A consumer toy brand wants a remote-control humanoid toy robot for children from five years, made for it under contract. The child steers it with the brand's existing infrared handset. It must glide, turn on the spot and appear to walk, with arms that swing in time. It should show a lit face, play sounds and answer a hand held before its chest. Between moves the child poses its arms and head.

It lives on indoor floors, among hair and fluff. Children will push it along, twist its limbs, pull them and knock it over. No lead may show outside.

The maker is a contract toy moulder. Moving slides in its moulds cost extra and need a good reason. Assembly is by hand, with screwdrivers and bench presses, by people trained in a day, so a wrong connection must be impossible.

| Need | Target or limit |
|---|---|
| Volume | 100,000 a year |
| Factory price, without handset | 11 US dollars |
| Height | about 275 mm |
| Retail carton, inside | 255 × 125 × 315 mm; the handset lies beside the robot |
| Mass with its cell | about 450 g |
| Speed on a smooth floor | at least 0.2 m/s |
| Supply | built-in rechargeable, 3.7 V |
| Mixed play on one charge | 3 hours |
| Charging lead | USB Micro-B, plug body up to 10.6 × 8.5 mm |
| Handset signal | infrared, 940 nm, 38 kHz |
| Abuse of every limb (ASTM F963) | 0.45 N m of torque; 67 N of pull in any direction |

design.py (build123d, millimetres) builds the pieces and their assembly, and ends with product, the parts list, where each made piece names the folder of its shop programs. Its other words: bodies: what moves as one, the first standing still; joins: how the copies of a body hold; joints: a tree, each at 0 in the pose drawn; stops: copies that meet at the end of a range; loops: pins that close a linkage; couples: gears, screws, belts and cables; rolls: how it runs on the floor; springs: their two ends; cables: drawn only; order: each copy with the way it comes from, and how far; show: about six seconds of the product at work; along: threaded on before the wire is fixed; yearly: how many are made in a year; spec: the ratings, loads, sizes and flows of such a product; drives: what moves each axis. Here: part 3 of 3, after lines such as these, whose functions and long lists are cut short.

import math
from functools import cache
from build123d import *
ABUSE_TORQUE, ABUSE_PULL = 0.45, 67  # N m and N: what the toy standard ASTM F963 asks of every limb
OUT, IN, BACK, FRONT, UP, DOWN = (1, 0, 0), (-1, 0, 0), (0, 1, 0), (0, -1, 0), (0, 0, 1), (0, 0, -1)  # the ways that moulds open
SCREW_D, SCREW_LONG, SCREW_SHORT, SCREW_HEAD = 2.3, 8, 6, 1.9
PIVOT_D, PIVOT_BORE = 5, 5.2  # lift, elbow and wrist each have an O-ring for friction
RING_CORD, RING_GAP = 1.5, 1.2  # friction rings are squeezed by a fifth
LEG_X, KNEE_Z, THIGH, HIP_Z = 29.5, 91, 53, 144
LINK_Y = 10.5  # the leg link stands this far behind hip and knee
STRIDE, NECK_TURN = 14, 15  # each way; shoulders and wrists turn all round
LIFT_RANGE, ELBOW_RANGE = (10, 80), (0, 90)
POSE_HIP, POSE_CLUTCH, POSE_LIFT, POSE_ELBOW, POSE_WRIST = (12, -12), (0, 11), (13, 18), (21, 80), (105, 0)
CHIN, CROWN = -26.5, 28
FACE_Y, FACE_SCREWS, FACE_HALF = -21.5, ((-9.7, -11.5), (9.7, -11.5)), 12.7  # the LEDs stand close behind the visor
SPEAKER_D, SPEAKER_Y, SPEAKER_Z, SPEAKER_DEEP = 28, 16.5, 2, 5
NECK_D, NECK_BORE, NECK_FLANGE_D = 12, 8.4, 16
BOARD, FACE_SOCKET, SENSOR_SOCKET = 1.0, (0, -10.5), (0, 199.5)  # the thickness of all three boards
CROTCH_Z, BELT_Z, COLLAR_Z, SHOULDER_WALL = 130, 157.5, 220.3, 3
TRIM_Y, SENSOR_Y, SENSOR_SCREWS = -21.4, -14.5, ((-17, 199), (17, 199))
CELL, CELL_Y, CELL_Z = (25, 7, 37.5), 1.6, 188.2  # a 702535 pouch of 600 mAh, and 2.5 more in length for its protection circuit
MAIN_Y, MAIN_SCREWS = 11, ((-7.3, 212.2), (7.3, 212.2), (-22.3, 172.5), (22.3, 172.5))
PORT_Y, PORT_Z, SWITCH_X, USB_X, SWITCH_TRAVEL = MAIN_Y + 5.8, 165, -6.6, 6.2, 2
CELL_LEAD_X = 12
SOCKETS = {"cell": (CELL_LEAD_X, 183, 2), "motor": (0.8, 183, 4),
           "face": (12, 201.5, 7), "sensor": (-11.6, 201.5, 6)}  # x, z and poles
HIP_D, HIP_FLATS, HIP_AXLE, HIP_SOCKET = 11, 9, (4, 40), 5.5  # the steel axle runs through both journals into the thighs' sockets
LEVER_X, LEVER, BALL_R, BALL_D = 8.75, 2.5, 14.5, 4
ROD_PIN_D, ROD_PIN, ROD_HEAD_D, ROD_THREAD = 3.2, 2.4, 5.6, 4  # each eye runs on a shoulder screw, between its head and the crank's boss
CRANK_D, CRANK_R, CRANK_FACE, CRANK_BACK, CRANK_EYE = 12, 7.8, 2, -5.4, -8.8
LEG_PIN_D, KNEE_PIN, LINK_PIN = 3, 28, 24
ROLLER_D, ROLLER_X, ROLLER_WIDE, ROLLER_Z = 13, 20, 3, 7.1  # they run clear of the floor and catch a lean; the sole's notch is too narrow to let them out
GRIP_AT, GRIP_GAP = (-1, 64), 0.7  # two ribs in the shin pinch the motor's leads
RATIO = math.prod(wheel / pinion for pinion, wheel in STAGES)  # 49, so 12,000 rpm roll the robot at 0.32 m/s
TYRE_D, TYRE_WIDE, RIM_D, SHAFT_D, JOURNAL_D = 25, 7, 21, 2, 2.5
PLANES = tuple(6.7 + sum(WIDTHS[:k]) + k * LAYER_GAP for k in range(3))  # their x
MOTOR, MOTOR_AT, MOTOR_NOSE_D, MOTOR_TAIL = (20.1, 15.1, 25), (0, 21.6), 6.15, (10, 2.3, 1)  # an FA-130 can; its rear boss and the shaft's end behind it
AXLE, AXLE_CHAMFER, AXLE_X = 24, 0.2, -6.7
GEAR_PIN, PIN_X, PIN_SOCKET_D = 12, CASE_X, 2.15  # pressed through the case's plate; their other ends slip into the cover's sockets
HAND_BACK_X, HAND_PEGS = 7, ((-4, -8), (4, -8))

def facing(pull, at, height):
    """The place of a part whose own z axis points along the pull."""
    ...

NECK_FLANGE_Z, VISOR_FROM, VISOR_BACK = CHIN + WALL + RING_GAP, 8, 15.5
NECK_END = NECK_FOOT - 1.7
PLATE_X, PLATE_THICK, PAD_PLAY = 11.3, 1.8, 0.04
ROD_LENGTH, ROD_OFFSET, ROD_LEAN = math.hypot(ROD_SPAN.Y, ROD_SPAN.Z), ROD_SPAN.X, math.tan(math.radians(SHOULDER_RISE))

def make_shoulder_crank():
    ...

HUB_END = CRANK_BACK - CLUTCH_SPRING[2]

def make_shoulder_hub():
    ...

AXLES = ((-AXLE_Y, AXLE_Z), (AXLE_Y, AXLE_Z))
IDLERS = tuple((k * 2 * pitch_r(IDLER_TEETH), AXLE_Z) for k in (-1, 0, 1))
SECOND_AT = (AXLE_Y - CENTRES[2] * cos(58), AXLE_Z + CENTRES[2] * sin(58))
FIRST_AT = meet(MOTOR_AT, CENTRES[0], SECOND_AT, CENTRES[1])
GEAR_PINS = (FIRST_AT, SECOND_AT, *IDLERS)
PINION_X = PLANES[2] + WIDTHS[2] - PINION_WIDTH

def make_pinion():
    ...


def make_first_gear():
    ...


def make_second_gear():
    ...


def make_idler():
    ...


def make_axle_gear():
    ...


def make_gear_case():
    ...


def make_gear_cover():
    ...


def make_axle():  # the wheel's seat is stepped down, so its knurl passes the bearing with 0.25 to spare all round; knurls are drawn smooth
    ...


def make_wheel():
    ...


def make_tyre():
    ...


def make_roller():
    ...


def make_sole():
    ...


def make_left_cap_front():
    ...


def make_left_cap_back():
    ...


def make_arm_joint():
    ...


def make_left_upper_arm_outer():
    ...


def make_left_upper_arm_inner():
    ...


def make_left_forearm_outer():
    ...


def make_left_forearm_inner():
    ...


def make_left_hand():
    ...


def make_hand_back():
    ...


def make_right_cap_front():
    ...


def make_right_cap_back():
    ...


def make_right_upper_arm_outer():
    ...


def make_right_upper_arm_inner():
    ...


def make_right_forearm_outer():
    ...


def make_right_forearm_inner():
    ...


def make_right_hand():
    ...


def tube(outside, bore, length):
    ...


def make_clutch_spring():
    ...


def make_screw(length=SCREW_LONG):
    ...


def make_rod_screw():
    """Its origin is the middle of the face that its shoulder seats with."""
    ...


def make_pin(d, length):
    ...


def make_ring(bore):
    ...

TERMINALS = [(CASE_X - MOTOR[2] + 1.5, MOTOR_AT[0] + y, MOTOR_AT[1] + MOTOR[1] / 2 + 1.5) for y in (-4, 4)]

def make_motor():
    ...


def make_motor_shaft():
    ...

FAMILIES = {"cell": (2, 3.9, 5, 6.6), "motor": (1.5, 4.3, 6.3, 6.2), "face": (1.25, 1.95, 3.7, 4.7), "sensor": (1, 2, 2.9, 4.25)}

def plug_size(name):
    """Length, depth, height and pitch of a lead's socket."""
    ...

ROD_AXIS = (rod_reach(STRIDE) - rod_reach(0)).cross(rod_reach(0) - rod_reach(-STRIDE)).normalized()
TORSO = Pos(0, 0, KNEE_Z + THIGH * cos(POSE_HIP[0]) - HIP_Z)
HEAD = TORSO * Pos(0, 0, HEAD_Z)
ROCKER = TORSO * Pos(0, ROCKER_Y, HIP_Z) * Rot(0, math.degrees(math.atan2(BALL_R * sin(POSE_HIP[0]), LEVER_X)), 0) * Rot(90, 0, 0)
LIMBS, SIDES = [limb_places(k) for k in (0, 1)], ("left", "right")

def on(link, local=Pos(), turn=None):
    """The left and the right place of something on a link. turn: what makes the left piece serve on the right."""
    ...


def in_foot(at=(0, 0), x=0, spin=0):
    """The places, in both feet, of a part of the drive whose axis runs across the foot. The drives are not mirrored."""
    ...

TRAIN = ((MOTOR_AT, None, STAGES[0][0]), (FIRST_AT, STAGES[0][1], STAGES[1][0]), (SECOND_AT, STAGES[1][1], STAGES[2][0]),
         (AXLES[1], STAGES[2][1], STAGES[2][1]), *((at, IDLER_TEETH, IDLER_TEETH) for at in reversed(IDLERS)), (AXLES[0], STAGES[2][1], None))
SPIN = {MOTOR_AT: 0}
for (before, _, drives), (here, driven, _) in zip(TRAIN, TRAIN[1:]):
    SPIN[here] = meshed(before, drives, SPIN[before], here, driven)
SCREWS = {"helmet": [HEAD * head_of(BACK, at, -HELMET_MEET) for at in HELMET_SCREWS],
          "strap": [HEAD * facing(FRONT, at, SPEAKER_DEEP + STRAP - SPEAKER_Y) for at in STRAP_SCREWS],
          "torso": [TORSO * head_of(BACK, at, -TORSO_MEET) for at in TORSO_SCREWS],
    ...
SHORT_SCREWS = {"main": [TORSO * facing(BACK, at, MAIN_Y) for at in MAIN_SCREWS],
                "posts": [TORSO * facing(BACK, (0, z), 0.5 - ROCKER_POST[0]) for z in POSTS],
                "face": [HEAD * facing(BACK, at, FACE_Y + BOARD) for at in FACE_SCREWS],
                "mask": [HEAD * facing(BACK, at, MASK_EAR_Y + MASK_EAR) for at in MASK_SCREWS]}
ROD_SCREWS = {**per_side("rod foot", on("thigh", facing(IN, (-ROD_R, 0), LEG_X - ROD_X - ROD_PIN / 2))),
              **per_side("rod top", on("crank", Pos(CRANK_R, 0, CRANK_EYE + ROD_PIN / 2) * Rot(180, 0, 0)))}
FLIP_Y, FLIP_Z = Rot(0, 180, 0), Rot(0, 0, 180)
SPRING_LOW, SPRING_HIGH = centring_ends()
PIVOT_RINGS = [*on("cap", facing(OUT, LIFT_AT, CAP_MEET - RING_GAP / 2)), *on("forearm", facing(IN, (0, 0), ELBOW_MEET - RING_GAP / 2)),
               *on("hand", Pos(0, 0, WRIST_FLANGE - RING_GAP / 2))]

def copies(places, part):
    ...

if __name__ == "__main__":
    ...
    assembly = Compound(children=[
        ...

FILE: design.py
        *copies(on("boot"), make_sole()),  # Sole
        *copies([p for way in (OUT, IN) for p in on("boot", facing(way, (0, ROLLER_Z), ROLLER_X + ROLLER_WIDE / 2))], make_roller()),  # Roller
        *copies(on("boot"), make_gear_case()),  # Gear case
        *copies(on("boot"), make_gear_cover()),  # Gear cover
        *copies(on("boot"), make_motor()),  # Motor
        *copies(on("boot"), make_motor_shaft()),  # Motor shaft
        *copies(in_foot(MOTOR_AT, PINION_X), make_pinion()),  # Pinion
        *copies(in_foot(FIRST_AT, PLANES[1], SPIN[FIRST_AT]), make_first_gear()),  # First gear
        *copies(in_foot(SECOND_AT, PLANES[0], SPIN[SECOND_AT]), make_second_gear()),  # Second gear
        *copies([p for at in IDLERS for p in in_foot(at, PLANES[0], SPIN[at])], make_idler()),  # Idler
        *copies([p for at in AXLES for p in in_foot(at, PLANES[0], SPIN[at])], make_axle_gear()),  # Axle gear
        *copies([p for at in GEAR_PINS for p in in_foot(at, PIN_X)], make_pin(SHAFT_D, GEAR_PIN)),  # Gear pin
        *copies([p for at in AXLES for p in in_foot(at, AXLE_X)], make_axle()),  # Axle
        *copies([p for at in AXLES for p in in_foot(at)], make_wheel()),  # Wheel
        *copies([p for at in AXLES for p in in_foot(at)], make_tyre()),  # Tyre
        *copies(on("crank", turn=FLIP_Z), make_shoulder_crank()),  # Shoulder crank
        *copies(on("cap", turn=FLIP_Z), make_shoulder_hub()),  # Shoulder hub
        *copies(on("cap", Pos(0, 0, HUB_END)), make_clutch_spring()),  # Clutch spring
        *copies(on("cap", Pos(0, 0, HUB_END - 0.5)), tube(7, 3.2, 0.5)),  # Clutch washer
        on("cap")[0] * make_left_cap_front(),  # Left cap front-1
        on("cap")[0] * make_left_cap_back(),  # Left cap back-1
        on("cap")[1] * make_right_cap_front(),  # Right cap front-1
        on("cap")[1] * make_right_cap_back(),  # Right cap back-1
        *copies(on("upper"), make_arm_joint()),  # Arm joint
        on("upper")[0] * make_left_upper_arm_outer(),  # Left upper arm outer-1
        on("upper")[0] * make_left_upper_arm_inner(),  # Left upper arm inner-1
        on("upper")[1] * make_right_upper_arm_outer(),  # Right upper arm outer-1
        on("upper")[1] * make_right_upper_arm_inner(),  # Right upper arm inner-1
        on("forearm")[0] * make_left_forearm_outer(),  # Left forearm outer-1
        on("forearm")[0] * make_left_forearm_inner(),  # Left forearm inner-1
        on("forearm")[1] * make_right_forearm_outer(),  # Right forearm outer-1
        on("forearm")[1] * make_right_forearm_inner(),  # Right forearm inner-1
        on("hand")[0] * make_left_hand(),  # Left hand-1
        on("hand")[1] * make_right_hand(),  # Right hand-1
        *copies(on("hand", Pos(HAND_BACK_X, 0, 0), FLIP_Z), make_hand_back()),  # Hand back
        *copies(PIVOT_RINGS, make_ring(PIVOT_D)),  # Pivot ring
        *copies([p for places in SCREWS.values() for p in places], make_screw()),  # Screw
        *copies([p for places in SHORT_SCREWS.values() for p in places], make_screw(SCREW_SHORT)),  # Short screw
        *copies([p for places in ROD_SCREWS.values() for p in places], make_rod_screw()),  # Rod screw
    ])


# ================================================================ the product
WHITE, BLACK, TEAL, NATURAL = "white plastic", "black plastic", "#0fa3ab plastic", "#ece9dc plastic"
HANDED = ("thigh outer", "thigh inner", "boot outer", "boot inner", "cap front", "cap back", "upper arm outer", "upper arm inner",
          "forearm outer", "forearm inner")
MADE = {
    ("ABS", WHITE): ("Chest", "Back", "Neck", "Helmet front", "Helmet back", "Speaker strap", "Cell tray", "Hip plate", "Sole", "Hand back",
                     *(f"{side} {name}" for side in ("Left", "Right") for name in HANDED)),
    ("ABS", BLACK): ("Sensor trim", "Waist trim", "LED mask", "Thigh panel", "Wheel", "Shoulder hub", "Arm joint", "Left hand", "Right hand"),
    ("ABS", TEAL): ("Ear", "Badge"),
    ("PC", "#121618 plastic"): ("Sensor window",),  # it passes infrared; the trim's carbon black does not
    ("PC", "smoked black clear"): ("Visor",),
    ("acetal (POM)", NATURAL): ("Rocker", "Hip crank", "Arm rod", "Right arm rod", "Shoulder crank", "Roller", "First gear", "Idler"),
    ("acetal (POM)", BLACK): ("Leg link", "Gear case", "Gear cover"),
    ("PA6", NATURAL): ("Pinion", "Second gear", "Axle gear"),
    ("TPE", "black rubber"): ("Tyre",),
    ("foam", "dark grey foam"): ("Cell pad",),
    ("cold-heading steel C10C", "nickel"): ("Axle", "Link rod"),
    ("stainless steel 304", "stainless steel"): ("Clutch spring", "Centring spring"),
    ("FR4", "green"): ("Main board", "Sensor board", "Face board"),
}
MOTOR_NAME, SWITCH_NAME = "130-size brushed DC motor 3.7 V 12000 rpm, 0.3 A running, 1.2 A stalled, knurled shaft, with suppression capacitor", "slide switch SPDT 0.1 A, OS102011MS2Q"
BOUGHT = {
    "Screw": {"bought": f"TAPPING {SCREW_D}x{SCREW_LONG}"}, "Short screw": {"bought": f"TAPPING {SCREW_D}x{SCREW_SHORT}"},
    "Post washer": {"bought": "ISO7089 M2.5"}, "Clutch washer": {"bought": "ISO7089 M3"},
    "Neck ring": {"bought": f"ORING {NECK_D}x{RING_CORD}"}, "Pivot ring": {"bought": f"ORING {PIVOT_D}x{RING_CORD}"},
    "Gear pin": {"bought": f"ISO2338 {SHAFT_D}x{GEAR_PIN}"}, "Leg pin": {"bought": f"ISO2338 {LEG_PIN_D}x{LINK_PIN}"},
    "Knee pin": {"bought": f"ISO2338 {LEG_PIN_D}x{KNEE_PIN}"}, "Hip axle": {"bought": "ISO2338 {}x{}".format(*HIP_AXLE)},
    "Rod screw": {"bought": f"washer-head shoulder screw for plastics {SCREW_D}x{ROD_THREAD}, shoulder {ROD_PIN_D}x{ROD_PIN}", "finish": "zinc steel", "material": "steel",
                  "threads": [{"male": True, "d": SCREW_D, "pitch": -0.8, "from": [0, 0, 0], "to": [0, 0, -ROD_THREAD]}]},
    "Motor": {"bought": MOTOR_NAME, "finish": "zinc steel", "material": "steel", "grams": 16},
    "Motor shaft": {"bought": MOTOR_NAME, "finish": "steel", "material": "steel", "grams": 0.9},
    "Cell": {"bought": "lithium polymer cell 702535, 3.7 V 600 mAh, with protection circuit and thermistor", "finish": "aluminium", "grams": 12},
    "Speaker": {"bought": "speaker 28 mm, 8 ohm 0.5 W", "finish": "zinc steel", "grams": 6},
    "Switch": {"bought": SWITCH_NAME, "finish": "nickel", "grams": 0.4}, "Switch slider": {"bought": SWITCH_NAME, "finish": BLACK, "grams": 0.1},
    "USB socket": {"bought": "USB Micro-B socket, upright, 5 V", "finish": "nickel", "grams": 0.3},
    **{f"Power {part}": {"bought": f"JST PH 2-pole {part}, 2 A", "finish": NATURAL, "material": "PA6", "grams": 0.2} for part in ("socket", "plug")},
    **{f"Motor {part}": {"bought": f"Molex CLIK-Mate 1.5 mm 4-pole {part}, 2 A", "finish": NATURAL, "material": "PA6", "grams": 0.2} for part in ("socket", "plug")},
    **{f"{name.title()} {part}": {"bought": f"{family} {SOCKETS[name][2]}-pole {part}, 1 A", "finish": NATURAL, "material": "PA6", "grams": 0.1}
       for name, family in (("face", "Molex PicoBlade"), ("sensor", "JST SH")) for part in ("socket", "plug")},
}


def screws(label):
    """The names of the screws that hold one joint."""
    for piece, table in (("Screw", SCREWS), ("Short screw", SHORT_SCREWS), ("Rod screw", ROD_SCREWS)):
        labels = [name for name, places in table.items() for _ in places]
        if label in table:
            return [f"{piece}-{k + 1}" for k, name in enumerate(labels) if name == label]


def point(place, *local):
    return [round(v, 4) for v in (place * Pos(*local or (0, 0, 0))).position]


def way(place, *local):
    return [round(v, 6) for v in (place * Pos(*local)).position - place.position]


def put(names, source=None, travel=40):
    return {"put": [names] if isinstance(names, str) else names, **({"from": list(source), "travel": travel} if source else {})}


def drive_in(label, travel=40):
    return put(screws(label), way({**SCREWS, **SHORT_SCREWS, **ROD_SCREWS}[label][0], *UP), travel)


def group(name, steps, source=None, travel=60):
    """Steps that build a group aside, and the step that brings it."""
    return [{"group": name, "steps": steps}, put("@" + name, source, travel)]


def hinge(name, fixed, moves, at, axis, limits=None, **more):
    return {"name": name, "type": "hinge", "on": fixed, "moves": moves, "at": at, "axis": list(axis), **({"range": list(limits)} if limits else {}), **more}


RODS = ("Arm rod-1", "Right arm rod-1")


def foot(k):
    """Bodies, joins, joints, couples and steps of one foot's drive."""
    side, n, boot = SIDES[k], k + 1, f"{SIDES[k]} boot"
    name = lambda piece, place=0: f"{piece}-{2 * place + n}"
    wheel = lambda place: [name(piece, place) for piece in ("Axle gear", "Axle", "Wheel", "Tyre")]
    train = {"rotor": [name("Pinion"), name("Motor shaft")], "first gear": [name("First gear")], "second gear": [name("Second gear")], "rear wheel": wheel(1),
             **{f"idler {3 - i}": [name("Idler", i)] for i in (2, 1, 0)}, "front wheel": wheel(0)}
    bodies = {f"{side} {label}": parts for label, parts in train.items()}
    joints = [hinge(body, boot, body, point(in_foot(at, PLANES[0 if i > 1 else 2 - i] + 1)[k]), OUT) for i, (body, (at, *_)) in enumerate(zip(bodies, TRAIN))]
    labels, couples = list(bodies), []
    for i in range(len(labels) - 1):
        ratio = -TRAIN[i][2] / TRAIN[i + 1][1]
        follows, drive, ratio = (labels[i], labels[i + 1], 1 / ratio) if i < 3 else (labels[i + 1], labels[i], ratio)
        couples.append({"follows": follows, "drive": drive, "ratio": ratio, "between": [bodies[follows][0], bodies[drive][0]]})
    joins = [[name("Pinion"), name("Motor shaft"), "press"], *([name("Gear pin", i), name("Gear case"), "press"] for i in range(len(GEAR_PINS))),
             *([name(a, i), name(b, i), "press"] for i in (0, 1) for a, b in (("Axle gear", "Axle"), ("Wheel", "Axle"), ("Tyre", "Wheel")))]
    steps = [put(name("Gear case")), put([name("Gear pin", i) for i in range(len(GEAR_PINS))], OUT, 15)]
    for i in (0, 1):
        steps += group(f"{side} axle {i + 1}", [put(name("Axle", i)), put(name("Axle gear", i), OUT, 15)], OUT, 30)
    steps += [*(put(name("Idler", i), OUT, 15) for i in range(3)),
              *group(f"{side} motor", [put([name("Motor"), name("Motor shaft")]), put(name("Pinion"), OUT, 6)], IN),
              put(name("Second gear"), OUT, 15), put(name("First gear"), OUT, 15), put(name("Gear cover"), OUT, 20), drive_in(f"{side} case")]
    for i in (0, 1):
        steps += group(f"{side} tyred wheel {i + 1}", [put(name("Wheel", i)), put(name("Tyre", i), OUT, 12)], IN, 30)
    fixed = [name("Gear case"), name("Gear cover"), name("Motor"), name("Sole"), *(name("Gear pin", i) for i in range(len(GEAR_PINS))), *screws(f"{side} case")]
    return bodies, joins, joints, couples, [*steps, put(name("Sole"), DOWN, 15)], fixed


def leg(k):
    """Bodies, joins, joints, loops, stops and steps of one leg."""
    side, n, own = SIDES[k], k + 1, lambda piece: f"{SIDES[k].title()} {piece}-1"
    out, inward = (OUT, IN) if k == 0 else (IN, OUT)
    thigh, boot, link, rollers = f"{side} thigh", f"{side} boot", f"{side} link", (f"Roller-{n}", f"Roller-{n + 2}")
    bodies, joins, joints, couples, drive_steps, fixed = foot(k)
    bodies |= {thigh: [own("thigh outer"), own("thigh inner"), f"Thigh panel-{n}", f"Hip crank-{n}", *screws(thigh), *screws(f"{side} hip"),
                       *screws(f"{side} panel"), *screws(f"{side} rod foot")],
               boot: [own("boot outer"), own("boot inner"), f"Knee pin-{n}", f"Leg pin-{n}", *screws(boot), *fixed], link: [f"Leg link-{n}"],
               f"{side} outer roller": [rollers[0]], f"{side} inner roller": [rollers[1]]}
    limits = (-STRIDE - POSE_HIP[0], STRIDE - POSE_HIP[0])
    hip_at, knee_at = point(on("plate", Pos(PLATE_X + 1, 0, 0))[k]), point(on("boot")[k], 0, 0, KNEE_Z)
    if k == 0:  # the feet's motors set the stride through the floor, and their gears' drag holds it
        main = [hinge("left hip", "torso", thigh, hip_at, OUT, limits, holds_by="load"), hinge("left knee", thigh, boot, knee_at, OUT)]
    else:
        main = [hinge("right knee", boot, thigh, knee_at, IN), hinge("right hip", thigh, "torso", hip_at, IN)]
    joints = [*main, hinge(link, "torso", link, point(on("link")[k]), OUT),
              *(hinge(f"{side} {label} roller", boot, f"{side} {label} roller", point(on("boot", facing(pull, (0, ROLLER_Z), ROLLER_X + ROLLER_WIDE / 2))[k]), OUT)
                for label, pull in (("outer", OUT), ("inner", IN))), *joints]
    loops = [{"between": [link, boot], "at": point(on("boot")[k], 0, LINK_Y, KNEE_Z), "axis": list(OUT)},
             {"between": ["rocker", thigh], "type": "slot", "at": point(on("thigh", Pos(LEVER_X - LEG_X, -BALL_R, 0))[k]), "axis": list(BACK), "along": way(ROCKER, *OUT)}]
    stops = [{"joint": "left hip", "at": at, "between": [own("thigh inner"), "Hip plate-1"]} for at in limits] * (k == 0)
    steps = [put(own("boot outer")), put([f"Knee pin-{n}", f"Leg pin-{n}"], inward), put(rollers[0], inward, 30), *group(f"{side} drive", drive_steps, inward),
             put(own("thigh outer"), inward), put(f"Leg link-{n}", inward), put(own("thigh inner"), inward), drive_in(thigh),
             *group(f"{side} boot half", [put(own("boot inner")), put(rollers[1], out, 30)], inward), drive_in(boot),
             *group(f"{side} hip", [put(f"Hip crank-{n}"), put(f"Hip plate-{n}", out, 30)], inward), drive_in(f"{side} hip"),
             put(f"Thigh panel-{n}", out, 15), drive_in(f"{side} panel"), put(RODS[k], inward, 10), drive_in(f"{side} rod foot", 15)]
    return {"bodies": bodies, "joins": [*joins, ["Link rod-1", f"Hip plate-{n}", "press"]], "joints": joints, "couples": couples, "loops": loops, "stops": stops, "steps": steps}

def arm(k):
    """Bodies, joins, joints, loops, stops, springs and steps of one arm. Forward, outward and bending count positive."""
    side, n, s, own = SIDES[k], k + 1, 1 - 2 * k, lambda piece: f"{SIDES[k].title()} {piece}-1"
    rod, crank, cap, upper, forearm, hand = (f"{side} {label}" for label in ("rod", "shoulder crank", "cap", "upper arm", "forearm", "hand"))
    at = {link: on(link)[k] for link in LIMBS[0]}
    axis, cap_back, arm_out = way(at["cap"], *UP), way(at["cap"], s, 0, 0), way(at["upper"], s, 0, 0)
    arm_in, forward = [-v for v in arm_out], [-s * v for v in axis]
    bodies = {rod: [RODS[k]], crank: [f"Shoulder crank-{n}", *screws(f"{side} rod top")],
              cap: [own("cap front"), own("cap back"), f"Shoulder hub-{n}", f"Clutch spring-{n}", f"Clutch washer-{n}", f"Pivot ring-{n}", *screws(cap), *screws(f"{side} clutch")],
              upper: [f"Arm joint-{n}", own("upper arm outer"), own("upper arm inner"), *screws(upper)],
              forearm: [own("forearm outer"), own("forearm inner"), f"Pivot ring-{n + 2}", *screws(forearm)], hand: [own("hand"), f"Hand back-{n}", f"Pivot ring-{n + 4}"]}
    posed = {f"{side} lift": ([v - POSE_LIFT[k] for v in LIFT_RANGE], [f"Arm joint-{n}", own("cap front")]),
             f"{side} elbow": ([v - POSE_ELBOW[k] for v in ELBOW_RANGE], [own("upper arm outer"), own("forearm outer")])}
    joints = [hinge(rod, f"{side} thigh", rod, point(at["rod"]), way(at["thigh"], s * ROD_AXIS.X, ROD_AXIS.Y, ROD_AXIS.Z)),
              hinge(f"{side} arm swing", "torso", crank, point(at["crank"], 0, 0, -SHOULDER_WALL / 2), forward),
              # The clutch has no stop, so the rod never feels more than its slip torque; lifted clear of the head, the arm turns all round.
              hinge(f"{side} shoulder", crank, cap, point(at["cap"]), forward, after={f"{side} lift": 45}, holds_by=[f"Shoulder hub-{n}", f"Shoulder crank-{n}"]),
              hinge(f"{side} lift", cap, upper, point(at["upper"]), way(at["upper"], 0, -s, 0), posed[f"{side} lift"][0], holds_by=[f"Pivot ring-{n}", f"Arm joint-{n}"]),
              hinge(f"{side} elbow", upper, forearm, point(at["forearm"]), way(at["upper"], *IN), posed[f"{side} elbow"][0], holds_by=[f"Pivot ring-{n + 2}", own("upper arm inner")]),
              hinge(f"{side} wrist", forearm, hand, point(at["hand"], 0, 0, 1), way(at["hand"], 0, 0, -s), holds_by=[f"Pivot ring-{n + 4}", own("forearm outer")])]
    steps = [put(own("upper arm outer")), put(f"Arm joint-{n}", arm_in), put(own("upper arm inner"), arm_in), drive_in(upper), put(own("forearm outer"), arm_out),
             *group(f"{side} fist", [put(own("hand")), put(f"Hand back-{n}", way(at["hand"], s, 0, 0), 10), put(f"Pivot ring-{n + 4}", way(at["hand"], *UP), 10)], arm_in, 30),
             put(f"Pivot ring-{n + 2}", arm_in, 15), put(own("forearm inner"), arm_in), drive_in(forearm), put(own("cap front"), [-v for v in cap_back]),
             put(f"Shoulder hub-{n}", cap_back, 25), put(f"Pivot ring-{n}", cap_back, 15), put(own("cap back"), cap_back), drive_in(cap),
             *(put(f"{piece}-{n}", [-v for v in axis], 20) for piece in ("Shoulder crank", "Clutch spring", "Clutch washer")), drive_in(f"{side} clutch")]
    return {"bodies": bodies, "joins": [[f"Hand back-{n}", own("hand"), "glue"]], "joints": joints, "steps": steps, "axis": axis,
            "loops": [{"between": [rod, crank], "at": point(at["rod"], s * ROD_OFFSET, 0, ROD_LENGTH), "axis": axis}],
            "stops": [{"joint": name, "at": end, "between": pair} for name, (ends, pair) in posed.items() for end in ends],
            "springs": [{"copy": f"Clutch spring-{n}", "from": [cap, point(at["cap"], 0, 0, HUB_END)], "to": [crank, point(at["cap"], 0, 0, CRANK_BACK)]}]}


LEGS, ARMS = [leg(k) for k in (0, 1)], [arm(k) for k in (0, 1)]
SOCKET_NAMES = [f"{name} socket-1" for name in ("Motor", "Face", "Sensor", "Power")]
PLUG_NAMES = [name.replace("socket", "plug") for name in SOCKET_NAMES]
IN_TORSO = [*(f"{piece}-1" for piece in ("Chest", "Back", "Sensor trim", "Sensor window", "Waist trim", "Badge", "Sensor board", "Main board", "Cell tray", "Cell",
                                         "Cell pad", "Switch", "USB socket", "Hip axle", "Neck", "Neck ring", "Link rod", "Centring spring")),
            "Post washer-1", "Post washer-2", "Hip plate-1", "Hip plate-2", "Sensor socket-2", "Sensor plug-2", *SOCKET_NAMES, *PLUG_NAMES,
            *(name for label in ("torso", "sensor", "main", "posts") for name in screws(label))]


def fit_board(name):
    """A small board goes in with its socket, is screwed down, and takes its plug."""
    return [*group(f"{name.lower()} board", [put(f"{name} board-1"), put(f"{name} socket-2", BACK, 10)], BACK), drive_in(name.lower()), put(f"{name} plug-2", BACK)]


def gathered(key):
    return [item for limb in (*reversed(LEGS), *ARMS) for item in limb.get(key, ())]


WIRE_D, CORE_D, LAY = 0.9, 0.7, 1.0  # 28 AWG for power, 30 AWG for signals, and their spacing
PLUG_TOP = plug_size("face")[2] + 1


def via(body, place, at, heading):
    return [body, point(place, *at), way(place, *Vector(heading).normalized())]


def in_torso(*route):
    return [via("torso", TORSO, at, heading) for at, heading in route]


def into_plug(name, pin, heading):
    """A lead comes along the main board on this heading, and arches into the pole that is counted from the middle of its plug."""
    (x, z, _), (_, _, high, pitch) = SOCKETS[name], plug_size(name)
    end, bend = Vector(x + pin * pitch, MAIN_Y + high + 1, z), 3 * CORE_D
    return in_torso((end + (Vector(BACK) - Vector(heading)) * bend, heading), (end, FRONT))


def under_board(x):
    """Round the main board's lower edge, and up between it and the back's port."""
    return in_torso(((x, MAIN_Y - 3.3, PORT_Z - 2), DOWN), ((x, MAIN_Y - 0.5, PORT_Z - 4.8), BACK), ((x, MAIN_Y + 2.3, PORT_Z - 2), UP), ((x, MAIN_Y + 2.8, PORT_Z + 6.5), UP))


def over_board(name, pin, x, z):
    """Between the tray's upper legs, through the main board's notch, and down to its plug."""
    return [*in_torso(((x, 5, z), BACK), ((x, MAIN_Y, z), BACK), ((x, MAIN_Y + z - 206.5, 208), (0, 0.4, -1))), *into_plug(name, pin, DOWN)]


def lead(colour, d, *through):
    return {"d": d, "finish": f"{colour} plastic", "through": list(through)}


def motor_lead(k, pin):
    """From a motor's tag up the shin, through the knuckle and the thigh, and along the hip crank's groove to the main board."""
    side, s, p = SIDES[k], 1 - 2 * k, pin * LAY
    boot, thigh = (lambda at, heading, link=link: via(f"{side} {link}", on(link)[k], at, heading) for link in ("boot", "thigh"))
    lane = s * (1 + pin)  # both motors share one plug
    return lead("red" if pin > 0 else "black", WIRE_D,
                boot(TERMINALS[pin > 0], UP), boot((-13 + p, 2 * p, 44), (0.6, 0, 1)), boot((0, GRIP_AT[0] + p, GRIP_AT[1]), UP),
                thigh((p, -4.3, -13.5 - THIGH), (0, -0.15, 1)), thigh((p, -6, -THIGH), UP), thigh((p, 1.5, -33), (0, 0.2, 1)),
                thigh((s * (2.2 + p), 5.4, -9), UP), thigh((-1.8 * s, 5.3, p - 0.6), (-s, -0.3, 0.4)), thigh((-6 * s, 3.9, p), (-s, 0, 0)),
                thigh((s * (LEVER_X - LEG_X), 4.2, p), (-s, 0, 0)),
                *in_torso(((s * (3.5 + p), 5.6, HIP_Z + 5), UP), ((lane * LAY, MAIN_Y - 0.5, PORT_Z - 8), (0, 0.6, 1))), *under_board(lane * LAY)[2:],
                *into_plug("motor", lane, UP))


def cell_lead(pin):
    """Out of the tray's notch, and round the main board's lower edge."""
    x = CELL_LEAD_X + pin * LAY
    start = in_torso(((x - 1.4, MAIN_Y - 4, CELL_Z - CELL[2] / 2), DOWN))
    return lead("red" if pin > 0 else "black", WIRE_D, *start, *under_board(x), *into_plug("cell", pin, UP))


def neck_lead(colour, name, pin, lane, *in_head):
    """From the head down the neck's bore to the main board."""
    x = pin * LAY
    return lead(colour, CORE_D, *(via("head", HEAD, at, heading) for at, heading in in_head), via("torso", HEAD, (x, lane, NECK_FLANGE_Z + 2), DOWN),
                via("torso", HEAD, (x, lane, NECK_END), DOWN), *over_board(name, pin, x, 212.5 + lane / 2))


def face_lead(colour, pin):
    x, z = FACE_SOCKET
    return neck_lead(colour, "face", pin, -1, ((x + pin * FAMILIES["face"][0], FACE_Y + BOARD + PLUG_TOP, z), BACK))


def speaker_lead(colour, pin):
    """Soldered to the speaker and to the back of the face board, above its socket."""
    ends = (SPEAKER_Y - 3.2, SPEAKER_Z - 10), (FACE_Y + BOARD, FACE_SOCKET[1] + 6)
    return lead(colour, CORE_D, *(via("head", HEAD, (6 * pin, y, z), FRONT) for y, z in ends))


def sensor_lead(colour, pin):
    """Up the front of the tray."""
    (x, z), (_, _, high, pitch) = SENSOR_SOCKET, plug_size("sensor")
    start = in_torso(((x + pin * pitch, SENSOR_Y + BOARD + high + 1, z), BACK), ((pin * LAY, -3.5, z + 5), UP), ((pin * LAY, 1, 210.3), BACK))
    return lead(colour, CORE_D, *start, *over_board("sensor", pin, pin * LAY, 210.3))


# Rails: VBUS, 5 V and 0.3 A from the USB socket, feeds only the charger. VBAT, 3.0 to 4.2 V from the protected cell, passes a resettable fuse (1 A held, 1.8 A tripped).
# The cell's own protection circuit reads its thermistor, so two leads leave it.
# VCC is VBAT behind the transistor that the slide switch works: 0.9 A for moments, with both motors at their rated torque and the speaker sounding.
# Mixed play takes 0.2 A, and so three hours of the cell: face and processor 35 mA throughout, gliding 2 x 0.15 A for 30% of the time,
# striding 2 x 0.25 A for 10%, sound 0.12 A for 20%. Gliding without a pause empties it in 1.8 hours.
# +3V3, 30 mA from a regulator on VCC, feeds the processor, its sound memory and the receivers.
# The switch is the only stop. The toy has no brakes, encoders or fans; the processor ramps the motors over 0.3 s, so that it stays upright.
# Right and left motor: each a bridge of two AO3400A and two AO3401A (4 A) and a resettable fuse of its own (0.35 A held, 0.7 A tripped),
# which the 1 A of a jammed wheel opens in seconds; two 28 AWG wires each, to one four-pole plug that the cell's cannot be taken for.
# Face: the 26 LEDs' shift registers, by five cores (VCC, GND, data, clock, latch). Two more cores of its lead run from an AO3400A
# on the main board to the speaker, which is soldered to the face board.
# Chest: two infrared emitters, the gesture receiver and the handset's receiver, by six cores to the processor's pins.
CABLES = [*(motor_lead(k, pin) for k in (0, 1) for pin in (0.5, -0.5)), *(cell_lead(pin) for pin in (0.5, -0.5)),
          speaker_lead("white", 0.5), speaker_lead("grey", -0.5),
          *(face_lead(colour, k - 3) for k, colour in enumerate(("white", "green", "yellow", "blue", "black", "red", "grey"))),
          *(sensor_lead(colour, k - 2.5) for k, colour in enumerate(("red", "yellow", "green", "blue", "white", "black")))]


product = {
    "name": "Walking and gliding toy robot",
    "yearly": 100000,
    "pieces": {**{name: {"folder": name.lower().replace(" ", "_"), "material": material, "finish": finish}
                  for (material, finish), names in MADE.items() for name in names}, **BOUGHT},
    "bodies": {"right boot": [], "torso": IN_TORSO, "rocker": ["Rocker-1"], "switch": ["Switch slider-1"],
               "head": ["Helmet front-1", "Helmet back-1", "Visor-1", "Ear-1", "Ear-2", "LED mask-1", "Face board-1", "Speaker-1", "Speaker strap-1",
                        "Face socket-2", "Face plug-2", *screws("helmet"), *screws("face"), *screws("mask"), *screws("strap")],
               **{name: parts for limb in (*LEGS, *ARMS) for name, parts in limb["bodies"].items()}},
    "joins": [["Visor-1", "Helmet front-1", "glue"], ["Waist trim-1", "Chest-1", "glue"], ["Badge-1", "Chest-1", "glue"], ["Cell pad-1", "Main board-1", "glue"],
              *([name, "Main board-1", "solder"] for name in ("Switch-1", "USB socket-1", *SOCKET_NAMES)),
              *([plug, socket, "press"] for plug, socket in zip(PLUG_NAMES, SOCKET_NAMES)),
              *([f"{name} socket-2", f"{name} board-1", "solder"] for name in ("Face", "Sensor")),
              *([f"{name} plug-2", f"{name} socket-2", "press"] for name in ("Face", "Sensor")), *gathered("joins")],
    "joints": [*gathered("joints"), hinge("rocker", "torso", "rocker", point(ROCKER), BACK, type="turn-slide"),
               hinge("neck", "torso", "head", point(HEAD, 0, 0, CHIN + 1), UP, (-NECK_TURN, NECK_TURN), holds_by=["Neck ring-1", "Helmet front-1"]),
               hinge("switch", "torso", "switch", point(TORSO, SWITCH_X, MAIN_Y + 3, PORT_Z), OUT, (-SWITCH_TRAVEL, 0), type="slide", holds_by=["Switch-1", "Switch slider-1"])],
    "stops": [*gathered("stops"), *({"joint": "neck", "at": at, "between": ["Helmet back-1", "Neck-1"]} for at in (-NECK_TURN, NECK_TURN)),
              *({"joint": "switch", "at": at, "between": ["Switch slider-1", "Switch-1"]} for at in (-SWITCH_TRAVEL, 0))],
    "loops": gathered("loops"),
    "couples": gathered("couples"),
    "springs": [*gathered("springs"), {"copy": "Centring spring-1", "from": ["rocker", list(SPRING_LOW)], "to": ["torso", list(SPRING_HIGH)]}],
    # The motor gives 0.6 mN m running and 3 mN m stalled; three meshes pass on 70% of it.
    "drives": [{"joint": f"{side} rear wheel", "by": [f"Motor-{k + 1}", f"Motor shaft-{k + 1}"], "rated": 0.02, "peak": 0.1, "speed": round(12000 * 6 / RATIO)}
               for k, side in enumerate(SIDES)],
    "rolls": {"along": list(FRONT), "wheels": [[f"{side} {end} wheel", f"Tyre-{2 * i + k + 1}"] for k, side in enumerate(SIDES) for i, end in enumerate(("front", "rear"))]},
    "cables": CABLES,
    "order": [
        put("Chest-1"), put("Waist trim-1", FRONT, 15), put("Badge-1", BACK), put("Sensor window-1", BACK), put("Sensor trim-1", BACK), *fit_board("Sensor"),
        put("Rocker-1", BACK), put("Centring spring-1", BACK), put(["Post washer-1", "Post washer-2"], BACK), drive_in("posts"),
        # The arms are laid into the chest one by one, then the legs as one pressed unit. Each rod's upper screw is driven across the open chest.
        *(step for side, limb in zip(SIDES, ARMS) for step in group(f"{side} arm", limb["steps"], BACK, 110)),
        *group("legs", [*group("left leg", LEGS[0]["steps"]), put(["Hip axle-1", "Link rod-1"], IN, 70), *group("right leg", LEGS[1]["steps"], IN)], BACK, 110),
        *(drive_in(f"{side} rod top", 15) for side in SIDES),
        *group("head", [put("Helmet front-1"), put("Visor-1", FRONT), *group("face", [put("LED mask-1"), *fit_board("Face")], BACK), drive_in("mask"),
                        put(["Ear-1", "Ear-2"], BACK), *group("neck", [put("Neck-1"), put("Neck ring-1", UP, 10)], BACK, 30),
                        *group("back of the head", [put("Helmet back-1"), put("Speaker-1", FRONT), put("Speaker strap-1", FRONT), drive_in("strap")], BACK),
                        drive_in("helmet")], BACK),
        *group("electrics", [put("Cell tray-1"), put("Cell-1", BACK),
                             *group("main board", [put("Main board-1"), put(SOCKET_NAMES, BACK, 10), put(["Switch-1", "Switch slider-1"], BACK, 10),
                                                   put("USB socket-1", BACK, 10), put("Cell pad-1", FRONT, 10)], BACK, 40),
                             drive_in("main")], BACK),
        put(PLUG_NAMES[:-1], BACK, 10), put(PLUG_NAMES[-1], BACK, 10),  # in the open, the cell's last
        put("Back-1", BACK), drive_in("torso", 50)],
    "show": [{"light": True, "move": {"left hip": -24}, "seconds": 0.7}, {"move": {"left hip": 0, "roll": 44}, "seconds": 0.7},
             {"move": {"left hip": -24}, "seconds": 0.7},
             {"move": {"left hip": -12, "roll": 200}, "seconds": 1.2},
             {"move": {"neck": 14, "left shoulder": 70, "left elbow": 55, "left wrist": -105, "right lift": 50, "right elbow": -55, "right wrist": 90}, "seconds": 1.2},
             {"move": {"neck": -14, "left shoulder": 0, "left lift": 50, "right shoulder": 65, "right lift": 0, "roll": 100}, "seconds": 1.2},
             {"move": {"neck": 0, "left lift": 0, "left elbow": 0, "left wrist": 0, "right shoulder": 0, "right elbow": 0, "right wrist": 0, "left hip": 0, "roll": 0}, "seconds": 1.2}],
    "spec": {"size": [None, None, 275], "grams": 450, "volts": 3.7, "run_hours": 3,
             "loads": [{"joint": name, "newton_metres": ABUSE_TORQUE} for name in ("neck", "left hip", "left lift", "left elbow")]  # the right side is their mirror image
             # A pulled arm slips into line at its clutch, so the pull reaches the shoulder straight down.
             + [{"on": "Arm joint-1", "newtons": ABUSE_PULL, "way": list(DOWN), "at": point(on("upper")[0], 0, 0, -PIVOT_BORE / 2)}]},
}
